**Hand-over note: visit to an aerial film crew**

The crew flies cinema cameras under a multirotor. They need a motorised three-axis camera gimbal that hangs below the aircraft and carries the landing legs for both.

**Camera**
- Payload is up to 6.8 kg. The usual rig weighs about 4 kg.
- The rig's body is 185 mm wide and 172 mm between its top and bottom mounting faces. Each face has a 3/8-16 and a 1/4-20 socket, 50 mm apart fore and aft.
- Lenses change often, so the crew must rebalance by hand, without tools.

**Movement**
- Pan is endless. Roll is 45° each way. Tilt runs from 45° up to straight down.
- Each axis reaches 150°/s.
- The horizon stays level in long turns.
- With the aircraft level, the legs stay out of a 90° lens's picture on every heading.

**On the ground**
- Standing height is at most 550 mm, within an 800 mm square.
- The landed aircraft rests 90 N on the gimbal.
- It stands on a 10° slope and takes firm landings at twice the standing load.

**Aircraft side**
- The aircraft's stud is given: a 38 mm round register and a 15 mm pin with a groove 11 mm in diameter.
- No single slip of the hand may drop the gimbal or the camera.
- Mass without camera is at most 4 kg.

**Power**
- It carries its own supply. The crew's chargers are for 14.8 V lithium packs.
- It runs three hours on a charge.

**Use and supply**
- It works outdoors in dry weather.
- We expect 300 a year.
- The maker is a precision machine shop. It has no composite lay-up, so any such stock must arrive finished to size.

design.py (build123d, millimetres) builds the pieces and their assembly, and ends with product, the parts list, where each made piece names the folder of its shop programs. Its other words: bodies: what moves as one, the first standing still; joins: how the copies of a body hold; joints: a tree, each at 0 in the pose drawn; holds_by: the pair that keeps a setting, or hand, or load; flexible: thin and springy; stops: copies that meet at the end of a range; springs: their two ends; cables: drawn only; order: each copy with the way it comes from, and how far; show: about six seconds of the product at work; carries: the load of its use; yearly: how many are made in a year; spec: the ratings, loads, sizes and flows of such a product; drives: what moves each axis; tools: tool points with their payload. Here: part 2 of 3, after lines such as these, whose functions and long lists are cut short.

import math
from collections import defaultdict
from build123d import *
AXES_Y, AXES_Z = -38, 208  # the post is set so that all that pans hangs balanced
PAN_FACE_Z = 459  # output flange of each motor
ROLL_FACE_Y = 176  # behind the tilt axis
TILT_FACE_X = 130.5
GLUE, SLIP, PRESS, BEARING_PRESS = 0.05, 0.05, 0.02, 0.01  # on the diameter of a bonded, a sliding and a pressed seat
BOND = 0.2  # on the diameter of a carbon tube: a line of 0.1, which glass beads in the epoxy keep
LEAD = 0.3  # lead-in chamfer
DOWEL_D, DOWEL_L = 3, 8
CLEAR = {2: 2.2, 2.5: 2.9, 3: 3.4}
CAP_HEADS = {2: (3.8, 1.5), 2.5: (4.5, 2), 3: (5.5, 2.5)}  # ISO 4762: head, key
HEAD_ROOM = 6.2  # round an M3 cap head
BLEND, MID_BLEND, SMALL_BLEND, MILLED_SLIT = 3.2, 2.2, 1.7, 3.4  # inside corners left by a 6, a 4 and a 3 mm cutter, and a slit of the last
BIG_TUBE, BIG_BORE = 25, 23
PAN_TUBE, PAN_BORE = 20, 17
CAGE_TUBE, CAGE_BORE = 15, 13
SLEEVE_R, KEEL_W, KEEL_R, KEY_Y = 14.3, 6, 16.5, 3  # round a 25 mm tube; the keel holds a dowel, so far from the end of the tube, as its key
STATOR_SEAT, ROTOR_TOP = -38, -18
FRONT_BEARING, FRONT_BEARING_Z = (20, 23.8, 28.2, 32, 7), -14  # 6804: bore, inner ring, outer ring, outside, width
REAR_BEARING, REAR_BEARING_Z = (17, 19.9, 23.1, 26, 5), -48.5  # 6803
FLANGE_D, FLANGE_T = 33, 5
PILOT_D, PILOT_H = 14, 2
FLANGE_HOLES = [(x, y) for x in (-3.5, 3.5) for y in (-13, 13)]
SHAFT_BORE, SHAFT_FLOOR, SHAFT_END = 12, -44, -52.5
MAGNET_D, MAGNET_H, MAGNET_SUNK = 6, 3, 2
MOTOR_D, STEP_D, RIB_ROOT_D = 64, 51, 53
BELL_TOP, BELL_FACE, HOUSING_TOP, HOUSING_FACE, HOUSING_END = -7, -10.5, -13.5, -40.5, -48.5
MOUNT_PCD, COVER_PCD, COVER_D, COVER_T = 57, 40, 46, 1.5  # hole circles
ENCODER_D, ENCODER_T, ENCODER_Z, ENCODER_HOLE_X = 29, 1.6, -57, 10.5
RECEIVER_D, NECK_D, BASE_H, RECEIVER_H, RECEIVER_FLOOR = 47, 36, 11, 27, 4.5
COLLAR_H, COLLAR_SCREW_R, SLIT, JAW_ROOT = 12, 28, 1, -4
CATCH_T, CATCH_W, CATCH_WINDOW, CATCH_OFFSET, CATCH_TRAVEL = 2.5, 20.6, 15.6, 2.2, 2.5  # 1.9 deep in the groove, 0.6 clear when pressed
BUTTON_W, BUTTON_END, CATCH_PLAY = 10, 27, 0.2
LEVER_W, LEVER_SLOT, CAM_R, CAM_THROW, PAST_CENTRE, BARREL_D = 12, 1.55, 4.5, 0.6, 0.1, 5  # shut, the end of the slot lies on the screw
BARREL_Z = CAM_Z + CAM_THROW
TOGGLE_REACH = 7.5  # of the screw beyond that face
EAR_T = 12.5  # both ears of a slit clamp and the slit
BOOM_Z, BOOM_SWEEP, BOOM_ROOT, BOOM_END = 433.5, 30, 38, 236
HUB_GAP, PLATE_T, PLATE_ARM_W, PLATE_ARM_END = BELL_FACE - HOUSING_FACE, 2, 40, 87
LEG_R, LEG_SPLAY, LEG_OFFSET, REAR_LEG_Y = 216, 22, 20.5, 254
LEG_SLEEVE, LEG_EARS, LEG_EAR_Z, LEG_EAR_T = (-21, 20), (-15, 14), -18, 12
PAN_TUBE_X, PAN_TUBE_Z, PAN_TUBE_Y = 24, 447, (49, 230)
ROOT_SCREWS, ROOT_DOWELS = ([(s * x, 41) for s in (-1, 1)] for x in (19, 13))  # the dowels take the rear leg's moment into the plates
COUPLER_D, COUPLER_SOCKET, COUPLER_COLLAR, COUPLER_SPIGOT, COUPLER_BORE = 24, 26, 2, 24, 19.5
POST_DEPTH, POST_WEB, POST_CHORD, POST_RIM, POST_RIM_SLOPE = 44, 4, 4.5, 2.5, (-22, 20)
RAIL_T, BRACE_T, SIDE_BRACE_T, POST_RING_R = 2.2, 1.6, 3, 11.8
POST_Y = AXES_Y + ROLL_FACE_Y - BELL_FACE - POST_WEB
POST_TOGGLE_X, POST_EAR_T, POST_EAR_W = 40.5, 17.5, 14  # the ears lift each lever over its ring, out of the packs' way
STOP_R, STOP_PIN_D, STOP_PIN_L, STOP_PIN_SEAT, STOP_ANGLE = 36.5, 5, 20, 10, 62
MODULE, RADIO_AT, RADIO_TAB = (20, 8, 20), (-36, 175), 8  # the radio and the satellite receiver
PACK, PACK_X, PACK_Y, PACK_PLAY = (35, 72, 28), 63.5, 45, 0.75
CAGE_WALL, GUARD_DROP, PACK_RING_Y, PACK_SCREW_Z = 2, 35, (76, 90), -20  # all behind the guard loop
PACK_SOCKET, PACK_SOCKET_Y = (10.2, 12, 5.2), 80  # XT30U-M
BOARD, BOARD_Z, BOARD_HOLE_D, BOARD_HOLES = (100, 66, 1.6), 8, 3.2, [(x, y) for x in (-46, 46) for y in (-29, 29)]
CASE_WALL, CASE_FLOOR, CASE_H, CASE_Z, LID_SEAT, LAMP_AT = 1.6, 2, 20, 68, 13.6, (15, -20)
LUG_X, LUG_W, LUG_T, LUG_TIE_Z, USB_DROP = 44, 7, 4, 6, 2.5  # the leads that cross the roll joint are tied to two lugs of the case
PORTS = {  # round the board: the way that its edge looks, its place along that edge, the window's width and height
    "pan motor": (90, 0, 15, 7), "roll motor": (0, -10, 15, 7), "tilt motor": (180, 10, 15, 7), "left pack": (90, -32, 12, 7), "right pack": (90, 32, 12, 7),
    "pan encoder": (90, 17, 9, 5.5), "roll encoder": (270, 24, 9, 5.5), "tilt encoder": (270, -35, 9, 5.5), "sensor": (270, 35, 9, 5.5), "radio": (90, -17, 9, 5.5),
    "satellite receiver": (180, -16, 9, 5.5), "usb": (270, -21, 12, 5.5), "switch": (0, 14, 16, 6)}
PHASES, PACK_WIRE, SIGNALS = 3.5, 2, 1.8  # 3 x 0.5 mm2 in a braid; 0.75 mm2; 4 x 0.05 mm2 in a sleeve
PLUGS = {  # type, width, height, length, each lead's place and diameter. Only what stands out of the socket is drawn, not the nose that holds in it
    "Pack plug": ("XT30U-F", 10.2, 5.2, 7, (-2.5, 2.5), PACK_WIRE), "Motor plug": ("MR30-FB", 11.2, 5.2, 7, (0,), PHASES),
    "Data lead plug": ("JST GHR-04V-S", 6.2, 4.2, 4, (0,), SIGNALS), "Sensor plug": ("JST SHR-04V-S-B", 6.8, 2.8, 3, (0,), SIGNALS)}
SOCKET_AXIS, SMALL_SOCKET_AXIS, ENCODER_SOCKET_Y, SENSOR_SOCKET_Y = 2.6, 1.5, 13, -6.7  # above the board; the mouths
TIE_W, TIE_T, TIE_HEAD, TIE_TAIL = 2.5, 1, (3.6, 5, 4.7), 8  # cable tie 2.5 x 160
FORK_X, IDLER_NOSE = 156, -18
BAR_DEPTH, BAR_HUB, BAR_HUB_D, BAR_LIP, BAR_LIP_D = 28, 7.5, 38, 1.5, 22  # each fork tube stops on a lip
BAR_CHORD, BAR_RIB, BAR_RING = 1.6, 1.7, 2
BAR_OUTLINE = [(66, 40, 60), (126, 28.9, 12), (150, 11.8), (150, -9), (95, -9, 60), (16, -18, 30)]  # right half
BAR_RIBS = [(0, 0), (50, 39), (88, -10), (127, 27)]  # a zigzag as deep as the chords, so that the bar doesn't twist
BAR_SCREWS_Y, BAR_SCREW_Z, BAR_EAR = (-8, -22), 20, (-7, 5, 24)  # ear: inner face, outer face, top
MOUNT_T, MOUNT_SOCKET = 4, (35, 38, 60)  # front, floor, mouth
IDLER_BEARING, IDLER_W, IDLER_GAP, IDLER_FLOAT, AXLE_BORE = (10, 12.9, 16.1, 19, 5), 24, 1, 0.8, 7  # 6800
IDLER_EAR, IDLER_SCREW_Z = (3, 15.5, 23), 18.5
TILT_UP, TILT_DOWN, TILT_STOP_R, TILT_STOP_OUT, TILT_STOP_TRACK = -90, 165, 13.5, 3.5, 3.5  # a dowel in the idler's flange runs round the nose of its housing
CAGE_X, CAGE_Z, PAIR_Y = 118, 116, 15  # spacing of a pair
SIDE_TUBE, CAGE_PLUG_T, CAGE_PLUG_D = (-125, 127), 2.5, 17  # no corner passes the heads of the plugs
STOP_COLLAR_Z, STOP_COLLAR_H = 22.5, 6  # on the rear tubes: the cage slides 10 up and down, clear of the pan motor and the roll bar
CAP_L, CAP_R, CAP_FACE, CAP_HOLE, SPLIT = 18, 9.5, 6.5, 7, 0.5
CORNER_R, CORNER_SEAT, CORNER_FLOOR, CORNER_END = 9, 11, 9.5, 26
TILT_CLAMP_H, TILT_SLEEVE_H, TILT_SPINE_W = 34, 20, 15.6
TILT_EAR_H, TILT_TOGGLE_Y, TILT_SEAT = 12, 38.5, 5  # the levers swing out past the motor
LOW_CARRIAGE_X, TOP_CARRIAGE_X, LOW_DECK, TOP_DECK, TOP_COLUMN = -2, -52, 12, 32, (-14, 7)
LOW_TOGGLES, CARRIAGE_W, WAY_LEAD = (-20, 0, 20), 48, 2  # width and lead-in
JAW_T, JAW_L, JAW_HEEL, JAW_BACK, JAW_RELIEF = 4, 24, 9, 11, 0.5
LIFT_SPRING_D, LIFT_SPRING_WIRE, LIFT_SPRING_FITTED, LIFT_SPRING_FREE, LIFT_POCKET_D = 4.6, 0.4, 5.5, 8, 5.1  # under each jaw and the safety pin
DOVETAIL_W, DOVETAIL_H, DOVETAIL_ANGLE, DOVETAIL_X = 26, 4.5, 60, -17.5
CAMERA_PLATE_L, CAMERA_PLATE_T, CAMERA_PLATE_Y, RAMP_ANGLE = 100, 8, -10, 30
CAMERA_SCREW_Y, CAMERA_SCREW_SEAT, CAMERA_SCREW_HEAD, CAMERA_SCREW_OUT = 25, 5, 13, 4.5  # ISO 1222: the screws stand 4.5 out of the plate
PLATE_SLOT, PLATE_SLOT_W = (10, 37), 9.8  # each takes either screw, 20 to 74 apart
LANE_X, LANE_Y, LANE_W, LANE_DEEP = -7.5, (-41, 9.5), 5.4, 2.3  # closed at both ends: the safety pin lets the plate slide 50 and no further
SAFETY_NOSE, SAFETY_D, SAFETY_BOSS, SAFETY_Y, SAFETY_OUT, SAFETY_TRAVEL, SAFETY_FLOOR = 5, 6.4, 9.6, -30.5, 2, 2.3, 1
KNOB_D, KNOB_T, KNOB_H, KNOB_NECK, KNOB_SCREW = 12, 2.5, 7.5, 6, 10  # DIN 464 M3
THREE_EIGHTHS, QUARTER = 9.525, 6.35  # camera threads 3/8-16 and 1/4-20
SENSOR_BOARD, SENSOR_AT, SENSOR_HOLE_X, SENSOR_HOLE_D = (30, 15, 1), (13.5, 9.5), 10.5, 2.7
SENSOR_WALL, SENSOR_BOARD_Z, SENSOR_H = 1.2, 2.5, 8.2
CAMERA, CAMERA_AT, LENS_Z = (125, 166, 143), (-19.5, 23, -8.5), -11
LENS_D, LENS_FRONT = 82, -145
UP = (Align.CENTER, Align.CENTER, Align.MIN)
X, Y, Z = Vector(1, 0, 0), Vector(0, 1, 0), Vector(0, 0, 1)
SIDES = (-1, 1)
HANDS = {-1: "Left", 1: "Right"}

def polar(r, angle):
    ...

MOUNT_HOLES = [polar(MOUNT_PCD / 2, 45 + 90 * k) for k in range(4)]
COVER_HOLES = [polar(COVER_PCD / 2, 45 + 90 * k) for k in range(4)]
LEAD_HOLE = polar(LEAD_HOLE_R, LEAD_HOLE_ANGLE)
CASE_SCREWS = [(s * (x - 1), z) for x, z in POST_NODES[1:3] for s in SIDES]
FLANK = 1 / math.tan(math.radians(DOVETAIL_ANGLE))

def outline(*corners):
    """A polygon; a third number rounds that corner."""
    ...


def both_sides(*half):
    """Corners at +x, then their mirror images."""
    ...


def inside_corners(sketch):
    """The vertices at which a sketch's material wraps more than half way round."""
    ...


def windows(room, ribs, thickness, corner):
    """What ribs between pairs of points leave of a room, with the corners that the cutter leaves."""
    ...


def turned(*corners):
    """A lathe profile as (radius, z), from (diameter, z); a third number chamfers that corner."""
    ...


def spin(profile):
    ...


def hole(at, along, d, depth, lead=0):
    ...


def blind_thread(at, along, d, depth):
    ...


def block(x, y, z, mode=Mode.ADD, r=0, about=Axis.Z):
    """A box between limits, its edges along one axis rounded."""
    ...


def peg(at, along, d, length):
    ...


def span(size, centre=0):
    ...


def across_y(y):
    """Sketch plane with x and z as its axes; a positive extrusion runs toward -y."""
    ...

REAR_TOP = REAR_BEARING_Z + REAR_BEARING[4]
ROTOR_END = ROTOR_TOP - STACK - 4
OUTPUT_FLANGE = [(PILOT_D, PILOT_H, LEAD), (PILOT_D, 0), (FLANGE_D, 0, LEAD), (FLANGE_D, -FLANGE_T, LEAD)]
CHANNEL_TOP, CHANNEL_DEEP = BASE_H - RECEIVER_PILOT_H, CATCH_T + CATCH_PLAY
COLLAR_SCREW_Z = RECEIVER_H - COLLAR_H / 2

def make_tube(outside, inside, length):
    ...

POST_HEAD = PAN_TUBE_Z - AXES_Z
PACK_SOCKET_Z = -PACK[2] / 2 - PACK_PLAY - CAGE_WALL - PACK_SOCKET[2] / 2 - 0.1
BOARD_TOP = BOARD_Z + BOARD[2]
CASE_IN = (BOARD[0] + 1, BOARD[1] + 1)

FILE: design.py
CASE_OUT = (CASE_IN[0] + 2 * CASE_WALL, CASE_IN[1] + 2 * CASE_WALL)


def port(name):
    """Where a socket meets the board's edge, in the case; x points out."""
    way, along = PORTS[name][:2]
    return Rot(0, 0, way) * Pos(BOARD[way // 90 % 2] / 2, along, BOARD_TOP)


def make_controller_case():
    with BuildPart() as case:
        block(span(CASE_OUT[0]), span(CASE_OUT[1]), (0, BOARD_TOP), r=5)
        block(span(CASE_IN[0]), span(CASE_IN[1]), (CASE_FLOOR, BOARD_TOP), Mode.SUBTRACT, 3.4)
        for x, y in BOARD_HOLES:
            peg((x, y, 0), Z, 7, BOARD_Z)
            hole((x, y, 0), Z, 2.2, BOARD_Z)
        for x, z in CASE_SCREWS:
            hole((x, z - CASE_Z, 0), Z, CLEAR[3], CASE_FLOOR)
        for s in SIDES:  # the head of each lug keeps its tie on
            end = LUG_TIE_Z - CASE_Z - TIE_HEAD[2] / 2 - 0.5
            block(span(LUG_W, s * LUG_X), (end, -CASE_IN[1] / 2), (0, LUG_T))
            block(span(LUG_W + 3, s * LUG_X), (end - 2.5, end), (0, LUG_T), r=1)
        with Locations(port("usb")):
            Box(6, PORTS["usb"][2], 2 * USB_DROP, mode=Mode.SUBTRACT)
    return case.part


def make_controller_lid():
    roof = CASE_H - CASE_WALL
    with BuildPart() as lid:
        block(span(CASE_OUT[0]), span(CASE_OUT[1]), (BOARD_TOP, CASE_H), r=5)
        chamfer(lid.edges().group_by(Axis.Z)[-1], 1)
        block(span(CASE_IN[0]), span(CASE_IN[1]), (BOARD_TOP, roof), Mode.SUBTRACT, 3.4)
        for x, y in BOARD_HOLES:
            peg((x, y, BOARD_TOP), Z, 7, LID_SEAT - BOARD_TOP)
            peg((x, y, LID_SEAT - 2), Z, 8.6, roof - LID_SEAT + 2)
            hole((x, y, 0), Z, CLEAR[3], CASE_H)
            hole((x, y, LID_SEAT), Z, HEAD_ROOM, CASE_H)
        for name, (_, _, width, height) in PORTS.items():
            with Locations(port(name)):
                Box(6, width, height, align=UP, mode=Mode.SUBTRACT)
        with Locations(port("switch")):  # a finger reaches the switch from above
            Box(18, PORTS["switch"][2], CASE_H, align=UP, mode=Mode.SUBTRACT)
        with BuildSketch(Plane.XY.offset(roof)):  # vents over the bridges, and the lamp's window
            with Locations((0, 4)), GridLocations(7, 1, 11, 1):
                SlotOverall(20, 2.5, rotation=90)
            with Locations(LAMP_AT):
                Circle(1.5)
        extrude(amount=CASE_WALL, mode=Mode.SUBTRACT)
    return lid.part


def make_controller_board():
    with BuildPart() as board:
        block(span(BOARD[0]), span(BOARD[1]), (0, BOARD[2]), r=3)
        for x, y in BOARD_HOLES:
            hole((x, y, 0), Z, BOARD_HOLE_D, BOARD[2])
    return board.part


def make_lead_plug(name):
    _, width, height, length, leads, d = PLUGS[name]
    with BuildPart() as plug:  # z points out of the socket; two corners are cut off as its key
        with BuildSketch() as section:
            Rectangle(width, height)
            chamfer(section.vertices().group_by(Axis.X)[0], height / 4)
            with Locations([(x, 0) for x in leads]):
                Circle(d / 2, mode=Mode.SUBTRACT)
        extrude(amount=length)
    return plug.part


TIES = {  # width of what it goes round, its thickness if it is flat, and the leads that lie on it
    "Motor tube tie": (BIG_TUBE, None, (PHASES, SIGNALS)), "Idler tube tie": (BIG_TUBE, None, (SIGNALS,)), "Pan tube tie": (PAN_TUBE, None, (PHASES, SIGNALS)),
    "Side tube tie": (CAGE_TUBE, None, (SIGNALS,)), "Right bar tie": (BAR_DEPTH, BAR_CHORD, (PHASES, SIGNALS)), "Left bar tie": (BAR_DEPTH, BAR_CHORD, (SIGNALS,)),
    "Right lug tie": (LUG_T, LUG_W, (PHASES, SIGNALS)), "Left lug tie": (LUG_T, LUG_W, (SIGNALS,)),
    "Right arm tie": (PAN_TUBE, None, (PACK_WIRE, PACK_WIRE)), "Left arm tie": (PAN_TUBE, None, (PACK_WIRE, PACK_WIRE)),
    "Right post tie": (POST_CHORD, RAIL_T, (PACK_WIRE, PACK_WIRE, SIGNALS)), "Left post tie": (POST_CHORD, RAIL_T, (PACK_WIRE, PACK_WIRE))}


def lead_place(tie, k):
    width, _, leads = TIES[tie]
    return width / 2 + sum(leads[:k]) + leads[k] / 2


def make_cable_tie(name):
    width, flat, leads = TIES[name]
    with BuildPart() as tie:  # the leads lie toward +x; the head opposite, or beside what is flat
        with BuildSketch(mode=Mode.PRIVATE) as bundle:
            rims = (outline(*both_sides((width / 2, -flat / 2), (width / 2, flat / 2))) if flat else Face(Wire.make_circle(width / 2))).edges()
            make_hull([*rims, *[Pos(lead_place(name, k), 0) * Edge.make_circle(d / 2) for k, d in enumerate(leads)]])
        with BuildSketch():
            offset(bundle.face(), TIE_T)
            add(bundle.face(), mode=Mode.SUBTRACT)
        extrude(amount=TIE_W / 2, both=True)
        with Locations(Pos((TIE_HEAD[1] - width) / 2, (flat + TIE_T) / 2) * Rot(0, 0, 90) if flat else Rot(0, 0, 180) * Pos((width + TIE_T) / 2, 0)):
            block((0, TIE_HEAD[0]), span(TIE_HEAD[1]), span(TIE_HEAD[2]), r=1, about=Axis.X)
            if name == "Side tube tie":  # its tail is left standing
                block((0, TIE_TAIL), span(TIE_T), span(TIE_W))
    return tie.part


# ---- Roll fork

def keel(x=0):
    return outline((x - KEEL_W / 2, 0), (x - KEEL_W / 2, -KEEL_R, 1), (x + KEEL_W / 2, -KEEL_R, 1), (x + KEEL_W / 2, 0))


def make_roll_bar():
    inner, outer, top = BAR_EAR
    with BuildPart() as bar:  # origin on the roll flange; the lattice stands in front of it
        with BuildSketch(Plane.XZ) as front:
            for s in SIDES:
                with Locations((s * FORK_X, 0)):
                    Circle(SLEEVE_R)
                add(outline((s * (FORK_X + inner), 0), (s * (FORK_X + inner), top, 3), (s * (FORK_X + outer), top, 3), (s * (FORK_X + outer), 0)))
                add(keel(s * FORK_X))
            add(outline(*both_sides(*BAR_OUTLINE)))
            Circle(BAR_HUB_D / 2 + 1)
            fillet([v for v in inside_corners(front.sketch_local) if v.Y > 0 or abs(v.X) < FORK_X / 2], BLEND)
            fillet(inside_corners(front.sketch_local), SMALL_BLEND)
        extrude(amount=BAR_DEPTH)
        with BuildSketch(Plane.XZ) as arm:  # carries the stop pin
            Circle(BAR_HUB_D / 2 + 1)
            SlotCenterPoint((0, -STOP_R / 2), (0, -STOP_R), 2 * STOP_PIN_D)
            fillet(inside_corners(arm.sketch_local), BLEND)
        extrude(amount=STOP_PIN_SEAT)
        with BuildSketch(mode=Mode.PRIVATE) as room:  # between the chords
            offset(outline(*both_sides(*BAR_OUTLINE)), -BAR_CHORD, kind=Kind.INTERSECTION)
            Circle(BAR_HUB_D / 2, mode=Mode.SUBTRACT)
            with Locations([(s * FORK_X, 0) for s in SIDES]):
                Circle(SLEEVE_R + 0.5, mode=Mode.SUBTRACT)
        ribs = [((0, 0), (0, BAR_OUTLINE[0][1])), *[[(s * x, z) for x, z in rib] for rib in zip(BAR_RIBS, BAR_RIBS[1:]) for s in SIDES]]
        for window in windows(room.sketch, ribs, BAR_RIB, SMALL_BLEND):
            extrude(Plane.XZ * window, amount=BAR_DEPTH, dir=-Y, mode=Mode.SUBTRACT)
        hole((0, -BAR_HUB, 0), -Y, BAR_HUB_D - 2 * BAR_RING, BAR_DEPTH)
        hole((0, 0, 0), -Y, PILOT_D + GLUE, BAR_HUB, LEAD)
        hole((0, 0, -STOP_R), -Y, STOP_PIN_D - PRESS, STOP_PIN_SEAT)
        for x, z in FLANGE_HOLES:
            hole((x, 0, z), -Y, CLEAR[3], BAR_HUB)
        for s in SIDES:
            hole((s * FORK_X, -BAR_DEPTH, 0), Y, BIG_TUBE, BAR_DEPTH - BAR_LIP, LEAD)
            hole((s * FORK_X, 0, 0), -Y, BAR_LIP_D, BAR_LIP)
            hole((s * FORK_X, -BAR_LIP - KEY_Y, -KEEL_R), Z, DOWEL_D - PRESS, DOWEL_L)
            block(span(MILLED_SLIT, s * FORK_X), (-BAR_DEPTH, 0), (0, top), Mode.SUBTRACT)
            for y in BAR_SCREWS_Y:
                hole((s * (FORK_X + outer), y, BAR_SCREW_Z), -s * X, CLEAR[3], outer)
                hole((s * (FORK_X + outer), y, BAR_SCREW_Z), -s * X, 3, outer - inner + 2)
    return bar.part


IDLER_TUBE_L, MOTOR_TUBE_L = ROLL_FACE_Y - BAR_LIP - IDLER_NOSE, ROLL_FACE_Y - BAR_LIP - MOUNT_SOCKET[1]


def key_way(at, out, toward_end=None):
    """A dowel's hole in one wall of a tube, or a notch from it to the tube's end."""
    hole(at, out, DOWEL_D + SLIP, BIG_TUBE)
    if toward_end:
        with Locations(Plane(Vector(at), x_dir=out, z_dir=toward_end)):
            Box(BIG_TUBE, DOWEL_D + SLIP, KEY_Y, align=(Align.MIN, Align.CENTER, Align.MIN), mode=Mode.SUBTRACT)


def make_motor_tube():
    with BuildPart() as tube:  # x points down
        add(make_tube(BIG_TUBE, BIG_BORE, MOTOR_TUBE_L))
        key_way((0, 0, MOTOR_TUBE_L - KEY_Y), X, Z)
        key_way((0, 0, KEY_Y), Y, -Z)
    return tube.part


def make_idler_tube():
    with BuildPart() as tube:  # x points down
        add(make_tube(BIG_TUBE, BIG_BORE, IDLER_TUBE_L))
        key_way((0, 0, IDLER_TUBE_L - KEY_Y), X, Z)
        key_way((0, 0, -IDLER_NOSE), X)
    return tube.part


def make_dowel(d, length):
    with BuildPart() as pin:
        spin(turned((0, 0), (d, 0, 0.08 * d), (d, length - 0.16 * d), (0.92 * d, length), (0, length)))
    return pin.part


BELL_X = TILT_FACE_X - BELL_FACE


def make_tilt_motor_mount():
    front, floor, mouth = MOUNT_SOCKET
    reach = FORK_X - BELL_X
    lug = MOUNT_HOLES[0][0]
    with BuildPart() as mount:  # origin on the tilt axis, in the face of the end bell
        with BuildSketch(Plane.YZ) as plate:
            Circle(STEP_D / 2 + 2.2)
            with Locations(MOUNT_HOLES):
                Circle(3.8)
            add(outline((lug, -lug - 3.8), (front + 4, -SLEEVE_R), (mouth, -SLEEVE_R), (mouth, SLEEVE_R), (front + 4, SLEEVE_R), (lug, lug + 3.8)))
            fillet([v for v in inside_corners(plate.sketch_local) if v.X < front], BLEND)
        extrude(amount=-MOUNT_T)
        with BuildSketch(across_y(front)):
            Rectangle(reach, 2 * SLEEVE_R, align=(Align.MIN, Align.CENTER))
            with Locations((reach, 0)):
                Circle(SLEEVE_R)
        extrude(amount=front - mouth)
        hole((0, 0, 0), -X, STEP_D + GLUE, MOUNT_T, LEAD)
        hole((reach, mouth, 0), -Y, BIG_TUBE + BOND, mouth - floor, LEAD)
        hole((-MOUNT_T, floor + KEY_Y, 0), X, DOWEL_D - PRESS, DOWEL_L + 1)
        hole((reach, mouth, 0), -Y, 20, mouth - front)
        for y, z in MOUNT_HOLES:
            hole((0, y, z), -X, CLEAR[3], MOUNT_T)
    return mount.part


IDLER_FACE = FORK_X - TILT_FACE_X - FLANGE_T - IDLER_GAP
AXLE_D, AXLE_SHOULDER, AXLE_END = IDLER_BEARING[0] - 0.02, IDLER_FLOAT - FLANGE_T - IDLER_GAP, -FLANGE_T - IDLER_GAP - IDLER_BEARING[4]
IDLER_AXLE = turned((AXLE_BORE, PILOT_H), *OUTPUT_FLANGE, (12.5, -FLANGE_T), (12.5, AXLE_SHOULDER), (AXLE_D, AXLE_SHOULDER), (AXLE_D, AXLE_END, LEAD), (AXLE_BORE, AXLE_END))
TILT_STOP_ANGLE = 180 - (TILT_UP + TILT_DOWN) / 2  # of the dowel, from the rear over the top, with the lens level


def make_idler_housing():
    head, tail, top = IDLER_EAR
    slit = (head + tail) / 2
    with BuildPart() as idler:  # origin where the fork tube crosses the tilt axis
        with BuildSketch(Plane.XZ) as front:
            Circle(SLEEVE_R)
            add(outline((0, -IDLER_W / 2), (IDLER_FACE, -IDLER_W / 2, 1), (IDLER_FACE, IDLER_W / 2, 0.5), (0, IDLER_W / 2)))
            add(outline((head, 0), (head, top, 3), (tail, top, 3), (tail, 0)))
            add(keel())
            fillet([v for v in inside_corners(front.sketch_local) if v.X > head + 1 and v.Y > 0], BLEND)
            fillet(inside_corners(front.sketch_local), SMALL_BLEND)
        extrude(amount=IDLER_W / 2, both=True)
        with BuildSketch(Plane.YZ.offset(head)):  # narrows the ear
            for s in SIDES:
                add(outline((s * 5, top + 1), (s * 5, SLEEVE_R, BLEND), (s * IDLER_W, SLEEVE_R), (s * IDLER_W, top + 1)))
        extrude(amount=IDLER_FACE, mode=Mode.SUBTRACT)
        with BuildSketch(Plane.YZ.offset(IDLER_FACE)):  # track of the tilt stop; the lug that it leaves at the rear ends the travel
            start = TILT_STOP_ANGLE + TILT_UP + math.degrees((SMALL_BLEND - DOWEL_D / 2) / TILT_STOP_R)
            add(outline((0, 0), polar(IDLER_W, start), (-IDLER_W, IDLER_W), (-IDLER_W, -IDLER_W), polar(IDLER_W, -start)))
            Circle(TILT_STOP_R - SMALL_BLEND, mode=Mode.SUBTRACT)
            for s in SIDES:
                SlotCenterPoint(polar(IDLER_W, s * start), polar(TILT_STOP_R, s * start), 2 * SMALL_BLEND)
        extrude(amount=-TILT_STOP_TRACK, mode=Mode.SUBTRACT)
        hole((0, -IDLER_W / 2, 0), Y, BIG_TUBE, IDLER_W, LEAD)
        hole((0, 0, -KEEL_R), Z, DOWEL_D - PRESS, DOWEL_L)
        hole((IDLER_FACE, 0, 0), -X, IDLER_BEARING[3] - BEARING_PRESS, IDLER_BEARING[4], LEAD)
        hole((IDLER_FACE, 0, 0), -X, 16, IDLER_BEARING[4] + IDLER_FLOAT + 0.1)
        block(span(SLIT, slit), span(IDLER_W), (6, top), Mode.SUBTRACT)
        hole((head, 0, IDLER_SCREW_Z), X, CLEAR[3], slit - head)
        hole((head, 0, IDLER_SCREW_Z), X, 3, tail - head)
    return idler.part


def make_idler_axle():
    with BuildPart() as axle:  # floats in its bearing, so that the two sides don't bind
        spin(IDLER_AXLE)
        for x, y in FLANGE_HOLES:
            hole((x, y, 0), -Z, 3, FLANGE_T)
        hole((*polar(TILT_STOP_R, TILT_STOP_ANGLE), 0), -Z, DOWEL_D - PRESS, FLANGE_T)
    return axle.part


# ---- Cage: its tubes stand in pairs, fore and aft

PAIR = [(s * PAIR_Y, 0) for s in SIDES]


def saddles():
    """What a pair of tubes takes out of a section that lies on it."""
    with BuildSketch() as room:
        with Locations(PAIR):
            Circle(CAGE_TUBE / 2)
        add(outline(*both_sides((40, -20), (40, SPLIT))))
    return room.sketch


def make_pair_cap():
    with BuildPart() as cap:  # one toggle draws it onto both tubes, which run along x
        with BuildSketch(Plane.YZ) as section:
            with Locations(PAIR):
                Circle(CAP_R)
            Rectangle(2 * PAIR_Y, 2 * CAP_FACE)
            fillet(inside_corners(section.sketch_local), BLEND)
            add(saddles(), mode=Mode.SUBTRACT)
            RectangleRounded(11, 5, 2.2, mode=Mode.SUBTRACT)  # lets it spring
        extrude(amount=CAP_L / 2, both=True)
        hole((0, 0, 0), Z, CLEAR[3], CAP_FACE)
        for y, _ in PAIR:
            hole((0, y, 0), Z, CAP_HOLE, CAP_R)
    return cap.part


def make_cage_corner():
    with BuildPart() as corner:  # the crossbars are bonded in from -x; the side tubes lie in its saddles
        with BuildSketch(Plane.YZ.offset(-SPLIT)) as section:
            with Locations(PAIR):
                Circle(CORNER_R)
            Rectangle(2 * PAIR_Y, 9)
            fillet(inside_corners(section.sketch_local), BLEND)
        extrude(amount=SPLIT - CORNER_SEAT)
        for y, _ in PAIR:
            peg((-CORNER_SEAT, y, 0), -X, 2 * CORNER_R, CORNER_END - CORNER_SEAT)
            hole((-CORNER_END, y, 0), X, CAGE_TUBE + BOND, CORNER_END - CORNER_FLOOR, LEAD)
            hole((0, y, -CORNER_R), Z, CAGE_TUBE, 2 * CORNER_R)
        hole((0, 0, 0), -X, CLEAR[3], CORNER_SEAT)
    return corner.part


def make_tilt_clamp():
    face, tip, spine = TILT_FACE_X - CAGE_X, TILT_TOGGLE_Y + 5, TILT_SPINE_W / 2
    with BuildPart() as clamp:  # origin on the tilt axis between the side tubes; x points at the flange
        with BuildSketch() as plan:
            with Locations([(0, y) for y, _ in PAIR]):
                Circle(CAP_R)
            add(outline((CAP_FACE - EAR_T, -tip, 2), (CAP_FACE, -tip, 2), (CAP_FACE, tip, 2), (CAP_FACE - EAR_T, tip, 2)))
            add(outline((0, -PAIR_Y), (face, -spine), (face, spine), (0, PAIR_Y)))
            fillet(inside_corners(plan.sketch_local), BLEND)
        extrude(amount=TILT_CLAMP_H / 2, both=True)
        with BuildSketch(Plane.YZ):  # leaves the spine, the sleeves and the ears
            Rectangle(2 * tip, TILT_CLAMP_H)
            steps = [(spine, TILT_CLAMP_H / 2, 2), (spine, TILT_SLEEVE_H / 2, BLEND), (25, TILT_SLEEVE_H / 2), (25, TILT_EAR_H / 2, BLEND), (tip, TILT_EAR_H / 2, 3)]
            add(outline(*both_sides(*steps, *[(c[0], -c[1], *c[2:]) for c in reversed(steps)])), mode=Mode.SUBTRACT)
        extrude(amount=face, both=True, mode=Mode.SUBTRACT)
        for s in SIDES:  # seats of the screw heads
            block((-face, TILT_SEAT), span(2 * tip), (s * TILT_SLEEVE_H / 2, s * TILT_CLAMP_H), Mode.SUBTRACT)
        hole((face, 0, 0), -X, PILOT_D + GLUE, PILOT_H + 0.5, LEAD)
        hole((face, 0, 0), -X, 11, 2 * face)
        for y, z in FLANGE_HOLES:
            hole((face, y, z), -X, CLEAR[3], face - TILT_SEAT)
        for s in SIDES:
            hole((0, s * PAIR_Y, -TILT_CLAMP_H / 2), Z, CAGE_TUBE, TILT_CLAMP_H)
            block(span(SLIT), (s * PAIR_Y, s * tip), span(TILT_CLAMP_H), Mode.SUBTRACT)
            hole((CAP_FACE, s * TILT_TOGGLE_Y, 0), -X, CLEAR[3], EAR_T)
            hole((face, s * (PAIR_Y + 1), 0), -X, CAP_HOLE, 2 * face)
            hole((face, s * (TILT_TOGGLE_Y - 8.5), 0), -X, 5.5, 2 * face)
    return clamp.part


STOP_COLLAR = turned((CAGE_TUBE + BOND, 0, 0.2), (CAGE_PLUG_D + 0.4, 0, 0.2), (CAGE_PLUG_D + 0.4, STOP_COLLAR_H, 0.2), (CAGE_TUBE + BOND, STOP_COLLAR_H))


def make_stop_collar():
    with BuildPart() as collar:
        spin(STOP_COLLAR)
    return collar.part


WAY_FOOT = DOVETAIL_X - DOVETAIL_W / 2
WAY_ENDS = WAY_FOOT - 3, JAW_BACK + 2.5
SAFETY_AT = DOVETAIL_X + LANE_X, SAFETY_Y
SAFETY_SEAT = SPLIT + SAFETY_FLOOR + LIFT_SPRING_FITTED


def dovetail_way(deck, length):
    """Cuts the room for the camera plate and the jaw above a carriage's deck, with a lead-in at each end, and the holes for the jaw's screw and spring."""
    way = outline((WAY_FOOT, deck), (JAW_BACK, deck), (JAW_BACK, deck + JAW_T), (WAY_FOOT + JAW_T * FLANK, deck + JAW_T))
    extrude(Plane.XZ * way, amount=length / 2, both=True, mode=Mode.SUBTRACT)
    for s in SIDES:
        mouth = outline((WAY_FOOT - 1, s * length / 2), (WAY_FOOT + 2 * WAY_LEAD, s * (length / 2 - 2 * WAY_LEAD - 1)), (WAY_FOOT + 2 * WAY_LEAD, s * length / 2))
        extrude(Pos(0, 0, deck) * mouth, amount=JAW_T, mode=Mode.SUBTRACT)
    hole((0, 0, 0), Z, CLEAR[3], deck)
    hole((0, 0, deck), -Z, LIFT_POCKET_D, LIFT_SPRING_FITTED - JAW_RELIEF)


def make_bottom_carriage():
    end = LOW_TOGGLES[-1] + CAP_L / 2
    with BuildPart() as carriage:  # origin between the crossbars, on the jaw's screw
        with BuildSketch() as plan:
            add(outline(*[(x, s * CARRIAGE_W / 2) for x, s in ((WAY_ENDS[0], -1), (end, -1), (end, 1), (WAY_ENDS[0], 1))]))
            SlotCenterPoint((SAFETY_AT[0], -PAIR_Y), SAFETY_AT, SAFETY_BOSS)
            fillet(inside_corners(plan.sketch_local), BLEND)
        extrude(amount=LOW_DECK)
        block(WAY_ENDS, span(CARRIAGE_W), (LOW_DECK, LOW_DECK + JAW_T))
        extrude(Plane.YZ * saddles(), amount=40, both=True, mode=Mode.SUBTRACT)
        dovetail_way(LOW_DECK, CARRIAGE_W)
        block((-15.5, -4.5), span(36), (0, LOW_DECK), Mode.SUBTRACT, BLEND)  # windows and a pocket for lightness
        for s in SIDES:
            block((-2, JAW_HEEL - 1.5), (s * 4.5, s * 18), (0, LOW_DECK), Mode.SUBTRACT, BLEND)
        block((WAY_ENDS[1], end + 10), span(34), (CAGE_TUBE / 2 + 1.5, LOW_DECK), Mode.SUBTRACT, BLEND)
        for x in LOW_TOGGLES[::2]:
            hole((x, 0, 0), Z, CLEAR[3], LOW_DECK)
            hole((x, 0, EAR_T - CAP_FACE), Z, HEAD_ROOM, LOW_DECK)
        for d, floor in ((CLEAR[3], 0), (LIFT_POCKET_D, SPLIT + SAFETY_FLOOR), (SAFETY_D + 2 * SLIP, SAFETY_SEAT - SAFETY_TRAVEL)):
            hole((*SAFETY_AT, floor), Z, d, LOW_DECK)
        for s in SIDES:
            blind_thread((SENSOR_AT[0] + s * SENSOR_HOLE_X, CARRIAGE_W / 2, SENSOR_AT[1]), -Y, 2.5, 4.5)
    return carriage.part


def make_top_carriage():
    foot = TOP_DECK - 4
    with BuildPart() as carriage:  # as the bottom one, z toward the camera; one toggle frees both ways
        with BuildSketch(Plane.YZ.offset(TOP_COLUMN[0])):
            with Locations(PAIR):
                Circle(CAP_R)
            add(outline(*both_sides((PAIR_Y, 0), (PAIR_Y, CAP_R), (4.5, CAP_R, BLEND + 1), (4.5, foot, BLEND + 1), (JAW_L / 2 + 1, foot), (JAW_L / 2 + 1, TOP_DECK))))
            add(saddles(), mode=Mode.SUBTRACT)
        extrude(amount=TOP_COLUMN[1] - TOP_COLUMN[0])
        block(WAY_ENDS, span(JAW_L + 2), (foot, TOP_DECK + JAW_T))
        dovetail_way(TOP_DECK, JAW_L + 2)
    return carriage.part


def make_dovetail_jaw():
    foot, relief = DOVETAIL_X + DOVETAIL_W / 2, JAW_RELIEF
    lip = foot - (JAW_T - 0.4) * FLANK
    with BuildPart() as jaw:  # stands on its heel, so that the screw presses its lip onto the plate; a spring lifts it when the toggle is open
        with BuildSketch(Plane.XZ):
            add(outline((foot - relief * FLANK, relief), (JAW_HEEL, relief), (JAW_HEEL, 0), (JAW_BACK, 0), (JAW_BACK, JAW_T), (lip, JAW_T), (lip, JAW_T - 0.4)))
        extrude(amount=JAW_L / 2, both=True)
        with BuildSketch():  # lead-ins
            for s in SIDES:
                add(outline((lip, s * (JAW_L / 2 - 1.5 * WAY_LEAD)), (lip + 1.5 * WAY_LEAD, s * JAW_L / 2), (lip, s * JAW_L / 2)))
        extrude(amount=JAW_T, mode=Mode.SUBTRACT)
        hole((0, 0, 0), Z, CLEAR[3], JAW_T)
    return jaw.part


SAFETY_L = LOW_DECK + SAFETY_OUT - SAFETY_SEAT
SAFETY_PIN = turned((0, 0), (SAFETY_D, 0, 0.2), (SAFETY_D, SAFETY_L - SAFETY_OUT - 0.3, 0.2), (SAFETY_NOSE, SAFETY_L - SAFETY_OUT - 0.3), (SAFETY_NOSE, SAFETY_L, 0.6), (0, SAFETY_L))


def make_safety_pin():
    with BuildPart() as pin:  # the plate's ramp presses it down and it springs up into the lane; its knob pulls it out again
        spin(SAFETY_PIN)
        blind_thread((0, 0, 0), Z, 3, 4.5)
    return pin.part


def make_safety_knob():
    with BuildPart() as knob:
        spin(turned((0, KNOB_H), (KNOB_D, KNOB_H, LEAD), (KNOB_D, KNOB_H - KNOB_T, LEAD), (KNOB_NECK, KNOB_H - KNOB_T), (KNOB_NECK, 0), (3, 0), (3, -KNOB_SCREW, LEAD), (0, -KNOB_SCREW)))
        with Locations((0, 0, KNOB_H - KNOB_T)), PolarLocations(KNOB_D / 2, 34):  # knurl
            Box(0.6, 0.6, KNOB_T, rotation=(0, 0, 45), align=UP, mode=Mode.SUBTRACT)
    return knob.part


CAMERA_SCREWS = {"large": (THREE_EIGHTHS, 25.4 / 16, -CAMERA_SCREW_Y), "small": (QUARTER, 25.4 / 20, CAMERA_SCREW_Y)}  # thread, pitch, place
CAMERA_SCREW_L = CAMERA_PLATE_T - CAMERA_SCREW_SEAT + CAMERA_SCREW_OUT
RAMP_L = LANE_DEEP / math.tan(math.radians(RAMP_ANGLE))


def make_camera_plate():
    edge, end = DOVETAIL_W / 2, CAMERA_PLATE_L / 2
    with BuildPart() as plate:  # slides along y; z = 0 lies on the carriage
        with BuildSketch(Plane.XZ):
            add(outline(*both_sides((edge - 0.3, 0), (edge - 0.3, 0.3 / FLANK), (edge - DOVETAIL_H * FLANK, DOVETAIL_H), (edge - 0.3, DOVETAIL_H), (edge - 0.3, CAMERA_PLATE_T))))
        extrude(amount=end, both=True)
        with BuildSketch(Plane.YZ):  # ramps, which lead it into the ways and over the safety pin
            for s in SIDES:
                add(outline((s * (end - RAMP_L), 0), (s * end, 0), (s * end, LANE_DEEP)))
        extrude(amount=edge, both=True, mode=Mode.SUBTRACT)
        for width, depth in ((PLATE_SLOT_W, CAMERA_PLATE_T), (CAMERA_SCREW_HEAD + 0.6, CAMERA_SCREW_SEAT)):
            with BuildSketch():
                for s in SIDES:
                    SlotCenterPoint((0, s * sum(PLATE_SLOT) / 2), (0, s * PLATE_SLOT[1]), width)
            extrude(amount=depth, mode=Mode.SUBTRACT)
        with BuildSketch():
            SlotCenterPoint((LANE_X, sum(LANE_Y) / 2), (LANE_X, LANE_Y[1]), LANE_W)
        extrude(amount=LANE_DEEP, mode=Mode.SUBTRACT)
    return plate.part


SENSOR_IN = (SENSOR_BOARD[0] + 1, SENSOR_BOARD[1] + 1)
SENSOR_OUT = (SENSOR_IN[0] + 2 * SENSOR_WALL, SENSOR_IN[1] + 2 * SENSOR_WALL)
SENSOR_TOP = SENSOR_BOARD_Z + SENSOR_BOARD[2]


def make_sensor_case():
    with BuildPart() as case:
        block(span(SENSOR_OUT[0]), span(SENSOR_OUT[1]), (0, SENSOR_TOP), r=3)
        block(span(SENSOR_IN[0]), span(SENSOR_IN[1]), (SENSOR_WALL, SENSOR_TOP), Mode.SUBTRACT, 1.8)
        for s in SIDES:
            peg((s * SENSOR_HOLE_X, 0, 0), Z, 6, SENSOR_BOARD_Z)
            hole((s * SENSOR_HOLE_X, 0, 0), Z, CLEAR[2.5], SENSOR_BOARD_Z)
    return case.part


def make_sensor_lid():
    with BuildPart() as lid:
        block(span(SENSOR_OUT[0]), span(SENSOR_OUT[1]), (SENSOR_TOP, SENSOR_H), r=3)
        block(span(SENSOR_IN[0]), span(SENSOR_IN[1]), (SENSOR_TOP, SENSOR_H - 1), Mode.SUBTRACT, 1.8)
        block(span(PLUGS["Sensor plug"][1] + 0.8), (-12, -7), (SENSOR_TOP, SENSOR_TOP + 2 * SMALL_SOCKET_AXIS + 0.3), Mode.SUBTRACT)  # for the plug
        for s in SIDES:
            peg((s * SENSOR_HOLE_X, 0, SENSOR_TOP), Z, 6, SENSOR_H - SENSOR_TOP)
            hole((s * SENSOR_HOLE_X, 0, 0), Z, CLEAR[2.5], SENSOR_H)
    return lid.part


def make_sensor_board():
    with BuildPart() as board:
        block(span(SENSOR_BOARD[0]), span(SENSOR_BOARD[1]), (0, SENSOR_BOARD[2]), r=1.5)
        for s in SIDES:
            hole((s * SENSOR_HOLE_X, 0, 0), Z, SENSOR_HOLE_D, SENSOR_BOARD[2])
    return board.part


# ---- Camera package, about the crossing of the axes

CAM_X, CAM_Y, CAM_HIGH = (span(size, centre) for size, centre in zip(CAMERA, CAMERA_AT))
BRACKET_LOW = -CAGE_Z + LOW_DECK + CAMERA_PLATE_T
BRACKET_TOP = CAGE_Z - TOP_DECK - CAMERA_PLATE_T
PLATE_SEATS = [((LOW_CARRIAGE_X + DOVETAIL_X, BRACKET_LOW), 1), ((TOP_CARRIAGE_X + DOVETAIL_X, BRACKET_TOP), -1)]
ON_LENS = Pos(CAMERA_AT[0], CAM_Y[0], LENS_Z) * Rot(90, 0, 0)
LENS_L = CAM_Y[0] - LENS_FRONT
ROD_AT, FOCUS_Y, SENDER = (-46, -122), (-120, -96), ((-37, 14), (-25, 25), (BRACKET_TOP, 101))
MOUNT_FACE, GLASS_SEAT = CAM_Y[0] - 8, LENS_L - 16

LENS_BARREL = turned((0, 0), (72, 0), (72, 18), (80, 18, 1), (80, 30), (77, 30), (77, 36), (84, 36), (84, 58), (78, 58), (78, 68), (LENS_D, 68, 1), (LENS_D, LENS_L, 0.8), (LENS_D - 4, LENS_L),
                     (LENS_D - 4, LENS_L - 4), (62, LENS_L - 6), (62, LENS_L - 8), (46, LENS_L - 10), (46, GLASS_SEAT), (0, GLASS_SEAT))
CAMERA_TRIM = {  # the bright parts of the camera package: each seat, with the way that it looks
    "Front element": [((CAMERA_AT[0], CAM_Y[0] - GLASS_SEAT, LENS_Z), -Y)],
    "Rod end": [((ROD_AT[0], FOCUS_Y[0], ROD_AT[1]), -Y)],
    "Plug": [((-90, -108, -127), -X), ((SENDER[0][1], -10, 93), X)],
    "Record button": [((CAM_X[0] + 12, CAM_Y[0], 32), -Y)],
    "Frame socket": [((56, -55, -19), -Y)],
    "Mount stud": [((CAMERA_AT[0] + x, MOUNT_FACE, LENS_Z + z), -Y) for x in (-29, 29) for z in (-39.5, 39.5)] + [((-68, FOCUS_Y[0] - 6, -39), -Y)],
    "Corner stud": [((CAMERA_AT[0] + x, CAM_Y[0], z), -Y) for x in (-43, 43) for z in (-60, 45)] + [((-72, FOCUS_Y[0], -60), -Y)],
}
CAMERA_ROOMS = [((-45, 38), (-50, 75), (-75, -22)), ((73, 96), (-12, 64), (-65, 60))]
BUSH_NECK, BUSH_FLANGE, BUSH_SKIN, BUSH_WAY = 2, 4.5, 1.5, 31  # the camera's steel tripod sockets are T-nuts, so much wider than their threads, behind the skin of its bracket
TRIPOD_SOCKETS = {size: [((x, up * y, z), up * Z) for (x, z), up in PLATE_SEATS] for size, (*_, y) in CAMERA_SCREWS.items()}


def bush_place(at, up):
    """z points into the camera, x out along the T-slot."""
    return Location(Plane(at, x_dir=(0, at[1], 0), z_dir=up))


def make_camera():
    with BuildPart() as camera:  # what the gimbal carries: body, lens, bracket, side module and focus drive
        block(CAM_X, CAM_Y, CAM_HIGH)
        chamfer(camera.edges(), 4)
        with BuildSketch(Plane.YZ.offset(CAM_X[0])):  # air outlet
            with Locations((45, 0)), GridLocations(7, 1, 7, 1):
                SlotOverall(70, 3, rotation=90)
        extrude(amount=2, mode=Mode.SUBTRACT)
        with BuildSketch(across_y(CAM_Y[0])):  # lens mount with its locking wings
            with Locations((CAMERA_AT[0], LENS_Z)):
                Circle(47)
                RectangleRounded(70, 91, 7)
                SlotOverall(108, 9, rotation=12)
        extrude(amount=CAM_Y[0] - MOUNT_FACE)
        add(ON_LENS * Solid.revolve(Plane.XZ * outline(*LENS_BARREL), 360, Axis.Z))
        block((-85, 62), (-55, 55), (CAM_HIGH[1] + 4, BRACKET_TOP), r=4)  # top and bottom plates, side frame
        block((-55, 15), (-50, 50), (CAM_HIGH[1], CAM_HIGH[1] + 4))
        block((-70, 62), (-55, 55), (BRACKET_LOW + 3, CAM_HIGH[0] - 3), r=4)
        block((-25, 35), (-50, 50), (CAM_HIGH[0] - 3, CAM_HIGH[0]))
        block(span(DOVETAIL_W, PLATE_SEATS[0][0][0]), (-50, 50), (BRACKET_LOW, BRACKET_LOW + 3))
        for y in ((-55, -41), (41, 55)):
            block((CAM_X[1] + 5, 62), y, (BRACKET_LOW, BRACKET_TOP + 3), r=3)
        block((CAM_X[1], 69), (-30, 60), (-66, 66))
        block((69, 100), (-18, 70), (-71, 75), r=6, about=Axis.X)  # side module
        chamfer(camera.faces().sort_by(Axis.X)[-1].edges(), 3)
        for z in (-52, -40, 42):
            hole((84, -18, z), Y, 8, 3)
        block(*SENDER, r=3, about=Axis.X)  # lens controller
        block((-60, -33), (-70, -52), (ROD_AT[1] - 11, CAM_HIGH[0] - 3), r=5, about=Axis.Y)  # focus motor on its hanger
        peg((ROD_AT[0], FOCUS_Y[0], ROD_AT[1]), Y, 15, 68)
        peg((ROD_AT[0], FOCUS_Y[0], ROD_AT[1]), Y, 25, FOCUS_Y[1] - FOCUS_Y[0])
        block((-90, -68), FOCUS_Y, (-136, -56), r=2, about=Axis.Y)
        block((-68, -54), FOCUS_Y, (-124, -58))
        block((-88, -62), FOCUS_Y, (-56, -26), r=5, about=Axis.Y)
        peg((-68, FOCUS_Y[0], -39), -Y, 27, 6)
        for room in CAMERA_ROOMS:
            block(*room, Mode.SUBTRACT)
        for size, seats in TRIPOD_SOCKETS.items():
            for at, up in seats:
                with Locations(bush_place(at, up)):  # each T-slot ends at its seat, and a pair comes from opposite ends
                    for wider, depth in ((BUSH_NECK, (0, BUSH_SKIN)), (BUSH_FLANGE, (BUSH_SKIN, BUSH_SKIN + CAMERA_SCREW_OUT))):
                        width = CAMERA_SCREWS[size][0] + wider + 2 * SLIP
                        block((-width / 2, BUSH_WAY), span(width), depth, Mode.SUBTRACT)
    return camera.part


def make_tripod_bush(size):
    thread = CAMERA_SCREWS[size][0]
    with BuildPart() as bush:  # its neck stops short of the plate, so that the screw clamps the bracket
        peg((0, 0, LEAD), Z, thread + BUSH_NECK, BUSH_SKIN)
        block(span(thread + BUSH_FLANGE), span(thread + BUSH_FLANGE), (BUSH_SKIN, CAMERA_SCREW_OUT))
        hole((0, 0, 0), Z, thread, CAMERA_SCREW_OUT)
    return bush.part


def make_front_element():
    with BuildPart() as glass:
        with BuildSketch(Plane.XZ):
            with BuildLine():
                Polyline((0, 9), (0, 0), (22.8, 0), (22.8, 4))
                TangentArc((0, 9), (22.8, 4), tangent=(1, 0))
            make_face()
        revolve(axis=Axis.Z)
    return glass.part


def make_stud(d, high, socket):
    with BuildPart() as stud:
        spin(turned((0, 0), (d, 0), (d, high, 0.4), (socket, high), (socket, high / 4), (0, high / 4)))
    return stud.part


def make_plug():
    with BuildPart() as plug:
        spin(turned((0, 0), (11, 0), (11, 10), (9.5, 10), (9.5, 13), (11, 13), (11, 21), (8, 25), (7, 34), (0, 34)))
    return plug.part


def make_camera_screw(size):
    thread, head = CAMERA_SCREWS[size][0], CAMERA_SCREW_HEAD
    with BuildPart() as screw:
        spin(turned((0, 2.5), (head, 2.5, 0.4), (head, 0), (thread, 0), (thread, -CAMERA_SCREW_L, 0.7), (0, -CAMERA_SCREW_L)))
        block(span(head), span(1.4), (1.2, 2.5), Mode.SUBTRACT)
    return screw.part


# ---- Standard fasteners

def make_cap_screw(d, length):
    head, key = CAP_HEADS[d]
    with BuildPart() as screw:
        spin(turned((0, d), (head, d, d / 10), (head, 0), (d, 0), (d, -length, 0.12 * d), (0, -length)))
        with BuildSketch(Plane.XY.offset(d)):
            RegularPolygon(key / 2, 6, major_radius=False)
        extrude(amount=-0.55 * d, mode=Mode.SUBTRACT)
    return screw.part


def make_lid_screw():
    with BuildPart() as screw:
        spin(turned((0, 2.4), (3.6, 2.4), (5.5, 1.3), (5.5, 0), (2.9, 0), (2.9, -10.7), (0.6, -13), (0, -13)))
    return screw.part


def make_nut():
    with BuildPart() as nut:
        with BuildSketch():
            RegularPolygon(5.5 / 2, 6, major_radius=False)
        extrude(amount=2.4)
        peg((0, 0, 2.4), Z, 5.2, 1.6)
        hole((0, 0, 0), Z, 3, 4)
    return nut.part


# ---- Where each copy stands, what joins it, and the order of assembly

places, bodies, joins = defaultdict(list), defaultdict(list), []
bodies["mount"] = []
SCREWS = [(2, 4), (2.5, 6), (2.5, 12), (3, 8), (3, 10), (3, 12), (3, 16), (3, 20), (3, 25), (3, 30), (3, 40), (3, 50)]


def toward(at, z, x=None):
    return Location(Plane(Vector(at), x_dir=x, z_dir=z))


def point(frame, at=(0, 0, 0)):
    return [round(v, 3) for v in (frame * Pos(Vector(at))).position]


def heading(frame, way):
    return [round(v, 5) for v in (frame * Pos(way)).position - frame.position]


def fit(piece, body, place, *joined):
    """Places the next copy of a piece; joined: (other copy, how)."""
    places[piece].append(place)
    name = f"{piece}-{len(places[piece])}"
    bodies[body].append(name)
    joins.extend([name, other, how] for other, how in joined)
    return name


def put(copies, frame=None, way=None, travel=None):
    step = {"put": [copies] if isinstance(copies, str) else copies}
    return step | {"from": heading(frame, way), "travel": travel} if way else step


def group(name, *steps):
    return {"group": name, "steps": list(steps)}


def screws(d, length, body, frame, seats, out):
    """One step of cap screws whose heads bear at these seats and look along out."""
    return put([fit(f"Screw M{d}x{length}", body, frame * toward(seat, out)) for seat in seats], frame, out, length + 4)


def toggle(body, frame, length, lever_body=None, lever_piece="Toggle lever"):
    """A lever in its saddle on the face z = 0 of the frame, its handle along x, and the screw that it draws."""
    barrel = fit("Barrel nut", body, frame * toward((0, 0, BARREL_Z), Y, Z))
    lever = fit(lever_piece, lever_body or body, frame)
    return [put(fit("Cam saddle", body, frame), frame, Z, 6), group(f"toggle {barrel}", put(lever), put(barrel, frame, Y, LEVER_W + 2)), put(f"@toggle {barrel}", frame, Z, 12),
            screws(3, length, body, frame, [(0, 0, TOGGLE_REACH - length)], -Z)]


def dowel(body, frame, at, out, host):
    """Pressed in against out, until its end is at this point."""
    return put(fit("Dowel", body, frame * toward(at, -out), (host, "press")), frame, out, DOWEL_L + 2)


def plug_in(name, body, socket):
    return put(fit(name, body, socket * Pos(0, 0, 0.2)), socket, Z, PLUGS[name][3] + 2)


def controller_socket(name):
    return CASE * port(name) * toward((0, 0, SOCKET_AXIS), X, Y)


def encoder_socket(frame):
    return frame * LEADS_BACK * toward((0, ENCODER_SOCKET_Y, ENCODER_Z + ENCODER_T + SMALL_SOCKET_AXIS), Y, X)


def motor(name, frame, stator_body, rotor_body):
    """Builds one motor aside, as a group of this name."""
    at, case = lambda z: frame * Pos(0, 0, z), frame * LEADS_BACK
    shaft = fit("Motor shaft", rotor_body, frame)
    retainer = fit("Bearing retainer", stator_body, at(BELL_TOP))
    bell = fit("End bell", stator_body, frame)
    front = [fit("Front bearing inner", rotor_body, at(FRONT_BEARING_Z), (shaft, "press")), fit("Front bearing outer", stator_body, at(FRONT_BEARING_Z))]
    hub = fit("Rotor hub", rotor_body, frame, (shaft, "glue"))
    magnets = fit("Magnet ring", rotor_body, at(ROTOR_END), (hub, "glue"))
    housing = fit("Motor housing", stator_body, case)
    stator = [fit("Stator stack", stator_body, at(STATOR_SEAT), (housing, "glue")), fit("Stator windings", stator_body, at(STATOR_SEAT))]
    grommet = fit("Grommet", stator_body, case * Pos(*LEAD_HOLE, HOUSING_END))
    washer = fit("Wave washer", stator_body, at(REAR_TOP))
    rear = [fit("Rear bearing inner", rotor_body, at(REAR_BEARING_Z), (shaft, "press")), fit("Rear bearing outer", stator_body, at(REAR_BEARING_Z))]
    nut = fit("Lock nut", rotor_body, at(REAR_BEARING_Z) * Rot(180, 0, 0))
    magnet = fit("Encoder magnet", rotor_body, at(SHAFT_END + MAGNET_SUNK - MAGNET_H), (shaft, "glue"))
    cap, board = fit("Encoder cap", stator_body, case), fit("Encoder board", stator_body, case * Pos(0, 0, ENCODER_Z))
    return group(name,
                 put(bell), put(front, frame, Z, 12), put(retainer, frame, Z, 10),
                 screws(2.5, 6, stator_body, frame, [(x, y, BELL_TOP + COVER_T) for x, y in COVER_HOLES], Z),
                 put(shaft, frame, Z, 56),
                 group(f"{name} rotor", put(hub), put(magnets, frame, -Z, 30)), put(f"@{name} rotor", frame, -Z, 45),
                 group(f"{name} stator", put(housing), put(grommet, frame, -Z, 10), put(stator, frame, Z, 35)), put(f"@{name} stator", frame, -Z, 45),
                 put(washer, frame, -Z, 15), put(rear, frame, -Z, 15), put(nut, frame, -Z, 10), put(magnet, frame, -Z, 8),
                 group(f"{name} encoder", put(cap), put(board, frame, Z, 15), screws(2, 4, stator_body, case, [(s * ENCODER_HOLE_X, 0, ENCODER_Z + ENCODER_T) for s in SIDES], Z)),
                 put(f"@{name} encoder", frame, -Z, 12),
                 screws(2.5, 6, stator_body, frame, [(x, y, HOUSING_END - COVER_T) for x, y in COVER_HOLES], -Z),
                 plug_in("Sensor plug", stator_body, encoder_socket(frame)))


WORLD, CENTRE, LEADS_BACK = Location(), Pos(0, AXES_Y, AXES_Z), Rot(0, 0, 90)
PAN = toward((0, 0, PAN_FACE_Z), Z, -Y)
ROLL = CENTRE * toward((0, ROLL_FACE_Y, 0), -Y, X)
TILT = CENTRE * toward((TILT_FACE_X, 0, 0), -X, -Y)
IDLER = CENTRE * toward((-TILT_FACE_X, 0, 0), X, Y)
POST, BAR = Pos(0, POST_Y, AXES_Z), CENTRE * Pos(0, ROLL_FACE_Y, 0)
CASE = POST * toward((0, POST_DEPTH, CASE_Z), Y, -X)
SATELLITE = POST * toward((0, POST_DEPTH / 2, POST_HEAD + BRACE_T / 2), -Y, X)
LOW_CARRIAGE = CENTRE * Pos(LOW_CARRIAGE_X, 0, -CAGE_Z)
TOP_CARRIAGE = CENTRE * Pos(TOP_CARRIAGE_X, 0, CAGE_Z) * Rot(180, 0, 0)
SENSOR = LOW_CARRIAGE * toward((SENSOR_AT[0], CARRIAGE_W / 2, SENSOR_AT[1]), Y, -X)
SENSOR_SOCKET = SENSOR * toward((0, SENSOR_SOCKET_Y, SENSOR_TOP + SMALL_SOCKET_AXIS), -Y, X)
RECEIVER = PAN * Pos(0, 0, BASE_H)
LOCK = RECEIVER * toward((EAR_T / 2, -COLLAR_SCREW_R, COLLAR_SCREW_Z), X, Y)
BUTTONS = {name: PAN * Pos(0, 0, CHANNEL_TOP - CATCH_T - CATCH_PLAY / 2) * Rot(0, 0, turn) for name, turn in (("front button", 0), ("rear button", 180))}
SAFETY = LOW_CARRIAGE * Pos(*SAFETY_AT, SAFETY_SEAT)
DECKS = [LOW_CARRIAGE * Pos(0, 0, LOW_DECK), TOP_CARRIAGE * Pos(0, 0, TOP_DECK)]
LIFT_SPRINGS = [(deck * Pos(0, 0, JAW_RELIEF - LIFT_SPRING_FITTED), "cage") for deck in DECKS] + [(SAFETY * Pos(0, 0, -LIFT_SPRING_FITTED), "safety pin")]
PACK_SOCKETS = {s: toward((s * PACK_X, PACK_SOCKET_Y + PACK_SOCKET[1], PAN_TUBE_Z + PACK_SOCKET_Z), Y, -X) for s in SIDES}
CONTROLLER_PLUGS = {"pack": "Pack plug", "motor": "Motor plug", **dict.fromkeys(("encoder", "sensor", "radio", "receiver"), "Data lead plug")}
CROSSBAR_L, SIDE_TUBE_L, PAN_TUBE_L = 2 * (CAGE_X - CORNER_FLOOR), SIDE_TUBE[1] - SIDE_TUBE[0], PAN_TUBE_Y[1] - PAN_TUBE_Y[0]
EXTENSION_Y = PAN_TUBE_Y[1] + COUPLER_COLLAR
EXTENSION_L = REAR_LEG_Y + LEG_SLEEVE[1] - EXTENSION_Y


def hub_steps():
    low, high = PAN_FACE_Z + HOUSING_FACE, PAN_FACE_Z + BELL_FACE
    steps = [motor("pan motor", PAN, "pan link", "mount"), put("@pan motor"),
             put(fit("Hub plate", "pan link", Pos(0, 0, high)), WORLD, Z, 20),
             screws(3, 10, "pan link", WORLD, [(x, y, high + PLATE_T) for x, y in MOUNT_HOLES], Z),
             put(fit("Hub plate", "pan link", Pos(0, 0, low - PLATE_T)), WORLD, -Z, 25),
             screws(3, 8, "pan link", WORLD, [(x, y, low - PLATE_T) for x, y in MOUNT_HOLES], -Z)]
    root = fit("Root block", "pan link", Pos(0, 0, BOOM_Z))
    tubes = [fit("Pan tube", "pan link", toward((s * PAN_TUBE_X, PAN_TUBE_Y[0], PAN_TUBE_Z), Y, X), (root, "glue")) for s in SIDES]
    return steps + [group("pan arm", put(root), put(tubes, WORLD, Y, 30)), put("@pan arm", WORLD, Y, 20),
                    *[dowel("pan link", WORLD, (x, y, z), out, root) for z, out in ((high + PLATE_T, Z), (low - PLATE_T, -Z)) for x, y in ROOT_DOWELS],
                    screws(3, 8, "pan link", WORLD, [(x, y, high + PLATE_T) for x, y in ROOT_SCREWS], Z),
                    screws(3, 8, "pan link", WORLD, [(x, y, low - PLATE_T) for x, y in ROOT_SCREWS], -Z)]


def battery_cage_steps():
    steps = []
    for (s, side), tube in zip(HANDS.items(), ("Pan tube-1", "Pan tube-2")):
        cage = fit(f"{side} battery cage", "pan link", Pos(0, 0, PAN_TUBE_Z), (tube, "clamp"))
        ear = toward((s * PAN_TUBE_X, sum(PACK_RING_Y) / 2, PAN_TUBE_Z + PACK_SCREW_Z), s * X)
        steps += [put(cage, WORLD, Y, 190), put(fit("Nut M3", "pan link", ear * toward((0, 0, -5.5), -Z)), ear, -Z, 6), screws(3, 16, "pan link", ear, [(0, 0, 5.5)], Z),
                  put(fit("Pack socket", "pan link", PACK_SOCKETS[s], (cage, "glue")), WORLD, Y, PACK_SOCKET[1] + 2)]
    return steps


def post_steps():
    post = fit("Post", "pan link", POST, ("Pan tube-1", "clamp"), ("Pan tube-2", "clamp"))
    bar = fit("Roll bar", "fork", BAR)
    steps = [motor("roll motor", ROLL, "pan link", "fork"),
             group("post", put(post), put("@roll motor", WORLD, Y, 45),
                   screws(3, 12, "pan link", POST, [(x, 0, z) for x, z in MOUNT_HOLES], -Y),
                   group("roll bar", put(bar), put(fit("Stop pin", "fork", BAR * toward((0, STOP_PIN_L - STOP_PIN_SEAT, -STOP_R), -Y), (bar, "press")), WORLD, Y, STOP_PIN_SEAT + 3),
                         *[dowel("fork", BAR, (s * FORK_X, -BAR_LIP - KEY_Y, -KEEL_R), -Z, bar) for s in SIDES]),
                   put("@roll bar", WORLD, -Y, 20),
                   screws(3, 12, "fork", BAR, [(x, -BAR_HUB, z) for x, z in FLANGE_HOLES], -Y),
                   put(fit("Controller case", "pan link", CASE), WORLD, Y, 20),
                   screws(3, 8, "pan link", CASE, [(x, z - CASE_Z, CASE_FLOOR) for x, z in CASE_SCREWS], Z),
                   put(fit("Controller board", "pan link", CASE * Pos(0, 0, BOARD_Z)), WORLD, Y, 20),
                   put(fit("Controller lid", "pan link", CASE), WORLD, Y, 20),
                   put([fit("Lid screw", "pan link", CASE * Pos(x, y, LID_SEAT)) for x, y in BOARD_HOLES], WORLD, Y, 20),
                   *[plug_in(plug, "pan link", controller_socket(name)) for kind, plug in CONTROLLER_PLUGS.items() for name in PORTS if name.endswith(kind)],
                   put(fit("Radio receiver", "pan link", POST * Pos(RADIO_AT[0], POST_WEB, RADIO_AT[1]), (post, "glue")), WORLD, Y, 25),  # both on adhesive tape
                   put(fit("Satellite receiver", "pan link", SATELLITE, (post, "glue")), WORLD, Z, 15)),
             put("@post", WORLD, Y, 90)]
    for s in SIDES:
        steps += toggle("pan link", toward((s * POST_TOGGLE_X, POST_Y + POST_DEPTH / 2, PAN_TUBE_Z + POST_EAR_T / 2), Z, -s * X), 25)
    return steps


def pair_clamp(frame, length):
    """A cap and its toggle hold a pair of tubes, which run along the frame's x, in a corner's or a carriage's saddles."""
    cap = fit("Pair cap", "cage", frame)
    return [put(cap, frame, Z, 12), *toggle("cage", frame * toward((0, 0, CAP_FACE), Z, -Y), length)]
